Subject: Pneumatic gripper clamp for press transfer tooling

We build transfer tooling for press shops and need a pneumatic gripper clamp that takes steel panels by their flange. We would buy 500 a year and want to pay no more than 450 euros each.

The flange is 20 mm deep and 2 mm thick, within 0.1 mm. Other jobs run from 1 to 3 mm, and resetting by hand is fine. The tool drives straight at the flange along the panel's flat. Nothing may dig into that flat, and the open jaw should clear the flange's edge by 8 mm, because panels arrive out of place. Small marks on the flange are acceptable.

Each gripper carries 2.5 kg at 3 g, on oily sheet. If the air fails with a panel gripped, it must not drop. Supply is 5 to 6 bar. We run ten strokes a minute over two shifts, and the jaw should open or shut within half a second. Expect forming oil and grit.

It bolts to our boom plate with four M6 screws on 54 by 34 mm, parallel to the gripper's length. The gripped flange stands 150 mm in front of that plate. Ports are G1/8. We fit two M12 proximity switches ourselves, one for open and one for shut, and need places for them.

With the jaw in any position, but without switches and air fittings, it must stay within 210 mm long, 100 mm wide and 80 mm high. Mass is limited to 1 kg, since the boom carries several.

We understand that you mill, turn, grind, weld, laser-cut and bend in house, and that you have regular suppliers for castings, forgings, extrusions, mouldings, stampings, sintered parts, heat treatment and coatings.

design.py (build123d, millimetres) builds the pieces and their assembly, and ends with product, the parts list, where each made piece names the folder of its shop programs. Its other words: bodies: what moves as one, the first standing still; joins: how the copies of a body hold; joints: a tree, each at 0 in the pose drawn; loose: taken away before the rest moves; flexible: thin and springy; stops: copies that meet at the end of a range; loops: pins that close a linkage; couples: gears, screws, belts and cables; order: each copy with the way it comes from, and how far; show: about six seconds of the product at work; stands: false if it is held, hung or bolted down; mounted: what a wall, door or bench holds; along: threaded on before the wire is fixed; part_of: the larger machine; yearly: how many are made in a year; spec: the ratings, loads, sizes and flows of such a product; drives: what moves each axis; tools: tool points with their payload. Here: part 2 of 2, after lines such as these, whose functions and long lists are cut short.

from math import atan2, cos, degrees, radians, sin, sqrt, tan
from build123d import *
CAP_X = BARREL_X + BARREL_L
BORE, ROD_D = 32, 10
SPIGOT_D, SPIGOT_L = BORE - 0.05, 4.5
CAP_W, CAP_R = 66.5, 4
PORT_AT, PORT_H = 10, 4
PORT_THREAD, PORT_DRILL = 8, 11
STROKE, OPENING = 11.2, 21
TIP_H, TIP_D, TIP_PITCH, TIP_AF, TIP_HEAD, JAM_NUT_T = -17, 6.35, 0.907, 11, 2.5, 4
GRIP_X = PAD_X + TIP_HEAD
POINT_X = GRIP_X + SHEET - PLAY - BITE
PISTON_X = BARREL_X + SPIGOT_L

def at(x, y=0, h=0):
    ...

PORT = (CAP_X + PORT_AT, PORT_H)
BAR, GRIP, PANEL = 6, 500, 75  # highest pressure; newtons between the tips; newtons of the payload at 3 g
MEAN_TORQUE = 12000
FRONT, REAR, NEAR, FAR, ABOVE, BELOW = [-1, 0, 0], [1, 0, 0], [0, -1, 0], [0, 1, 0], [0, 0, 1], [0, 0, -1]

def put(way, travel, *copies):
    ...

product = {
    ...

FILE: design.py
    # Supply: air at 5 to 6 bar from the host's 5/2 valve, through flow controls and 6 mm tubes to the two G1/8 ports.
    # At 5.5 bar the piston gives 440 N to shut and the rated 400 N to open; the peak is what it gives to shut at 6 bar.
    # The gripper has no electric part, and its jaw is open to reach: sensors, guard and stop circuit are the host's.
    "drives": [{"joint": "piston", "by": ["Barrel-1", "Piston-1"], "rated": 400, "peak": 480, "speed": 55}],
    "tools": [{"on": "Pad tip-1", "at": at(GRIP_X, 0, TIP_H), "payload_kg": 2.5}],
    "order": [
        {"group": "hook", "steps": [
            {"put": ["Hook block-1"]}, put(NEAR, 20, "Hook plate-1"), put(FAR, 20, "Hook plate-2"),
            {"group": "pad", "steps": [{"put": ["Pad tip-1"]}, put(FRONT, 30, "Jam nut-2")]}, put(REAR, 30, "@pad")]},
        {"group": "jaws", "steps": [
            {"put": ["Lever-1"]}, put(FRONT, 10, "Tip seat-1"), put(NEAR, 35, "Anchor pin-1"), put(NEAR, 25, "Jaw dowel-1"),
            {"group": "cone", "steps": [{"put": ["Cone tip-1"]}, put(REAR, 25, "Jam nut-1")]}, put(FRONT, 25, "@cone"),
            put(FRONT, 30, "@hook"), put(NEAR, 20, "Lever pin-1")]},
        {"group": "toggle", "steps": [  # the pressed slide pin holds roller, needles and slide on the link
            {"put": ["Link-1"]}, put(NEAR, 20, "Link bush-1"),
            {"group": "roller", "steps": [{"put": ["Roller-1"]}, put(NEAR, 15, "Needle cage-1")]}, put(BELOW, 20, "@roller"),
            {"group": "rod", "steps": [{"put": ["Slide-1"]}, put(REAR, 15, "Rod-1")]}, put(REAR, 20, "@rod"), put(NEAR, 30, "Slide pin-1")]},
        {"group": "linkage", "steps": [  # the far side plate is pressed onto both pins at once, and holds jaws and toggle on them
            {"put": ["Side plate-1"]}, put(FAR, 10, "Pivot bush-1"), put(FAR, 10, "Tail pin-1"), put(NEAR, 25, "Cross pin-1"),
            put(FAR, 40, "@jaws"), put(FAR, 30, "@toggle"),
            {"group": "far plate", "steps": [{"put": ["Side plate-2"]}, put(NEAR, 10, "Pivot bush-2")]}, put(FAR, 20, "@far plate")]},
        {"group": "near half", "steps": [{"put": ["Near head-1"]}, put(NEAR, 20, "Pivot pin-1"), put(ABOVE, 15, "Set screw-1")]},
        {"group": "piston", "steps": [
            {"put": ["Piston-1"]}, put(FRONT, 15, "Piston seal-1"), put(REAR, 15, "Guide band-1"), put(REAR, 10, "Bumper-1")]},
        {"group": "gland", "steps": [
            {"put": ["Middle plate-1"]}, put(REAR, 20, "Rod bush-1"), put(FRONT, 10, "Dowel-1", "Dowel-2"), put(REAR, 15, "Dowel-3"),
            put(FRONT, 15, "Rod seal-1"), put(REAR, 10, "Barrel O-ring-1")]},
        {"group": "barrel", "steps": [{"put": ["Barrel-1"]}, put(FRONT, 5, "Passage O-ring-1"), put(REAR, 5, "Passage O-ring-2")]},
        {"group": "cap", "steps": [
            {"put": ["Rear cap-1"]}, put(ABOVE, 10, "Ball-1"), put(FRONT, 15, "Dowel-4"), put(FRONT, 10, "Barrel O-ring-2")]},
        {"group": "bracket", "steps": [{"put": ["Bracket foot-1"]}, put(NEAR, 10, "Bracket blade-1")]},
        {"put": ["Far head-1"]}, put(FAR, 20, "Pivot pin-2"), put(ABOVE, 15, "Set screw-2"),
        put(NEAR, 30, "@linkage"), put(NEAR, 55, "@near half"), put(REAR, 60, "Wear strip-1"), put(REAR, 45, "@gland"),
        put(REAR, 20, "Centre O-ring-1"),  # over a sleeve on the rod's thread
        put(REAR, 25, "@piston"), put(REAR, 20, "Piston nut-1"),
        put(REAR, 30, "@barrel"), put(REAR, 15, "@cap"),
        put(REAR, 80, *[f"Tie screw-{n}" for n in (1, 2, 3, 4)]),
        put(NEAR, 35, "@bracket"), put(NEAR, 40, "Foot screw-1", "Foot screw-2"),
        put(NEAR, 15, "Port plug-1"), put(FAR, 15, "Port plug-2"),
    ],
    "show": [{"move": {"piston": -STROKE}, "seconds": 1.5}, {"move": {"piston": 0}, "seconds": 1.5},
             {"move": {"piston": -STROKE}, "seconds": 1}, {"move": {"piston": 0}, "seconds": 2}],
    "stands": False,
    "mounted": ["Rear cap-1"],
    "part_of": "press transfer tooling",
    "spec": {
        "grams": 850,
        "size": [176, None, None],
        "mates": [["Rear cap-1", "G1/8"]],
        "loads": [{"on": "Pad tip-1", "newtons": GRIP, "way": FRONT, "at": at(GRIP_X, 0, TIP_H)},
                  {"on": "Cone tip-1", "newtons": GRIP, "way": REAR, "at": at(POINT_X, 0, TIP_H)},
                  {"on": "Cone tip-1", "newtons": PANEL, "way": BELOW, "at": at(POINT_X, 0, TIP_H)},
                  {"in": "Barrel-1", "bar": BAR}],
        "work": [{"drive": "piston", "by": "fluid", "out": "jaw pivot", "travel": OPENING, "newtons": MEAN_TORQUE, "rated": 440}],
        "flows": [{"of": "air", "bar": BAR, "in": at(PORT[0], PORT_THREAD - CAP_W / 2, PORT_H), "out": at(CAP_X - SPIGOT_L - STROKE / 2), "bore": 2},
                  {"of": "air", "bar": BAR, "in": at(PORT[0], CAP_W / 2 - PORT_THREAD, PORT_H), "out": at(PISTON_X + STROKE / 2, 0, ROD_D),
                   "open": {"piston": -STROKE}, "bore": 2}],
    },
}
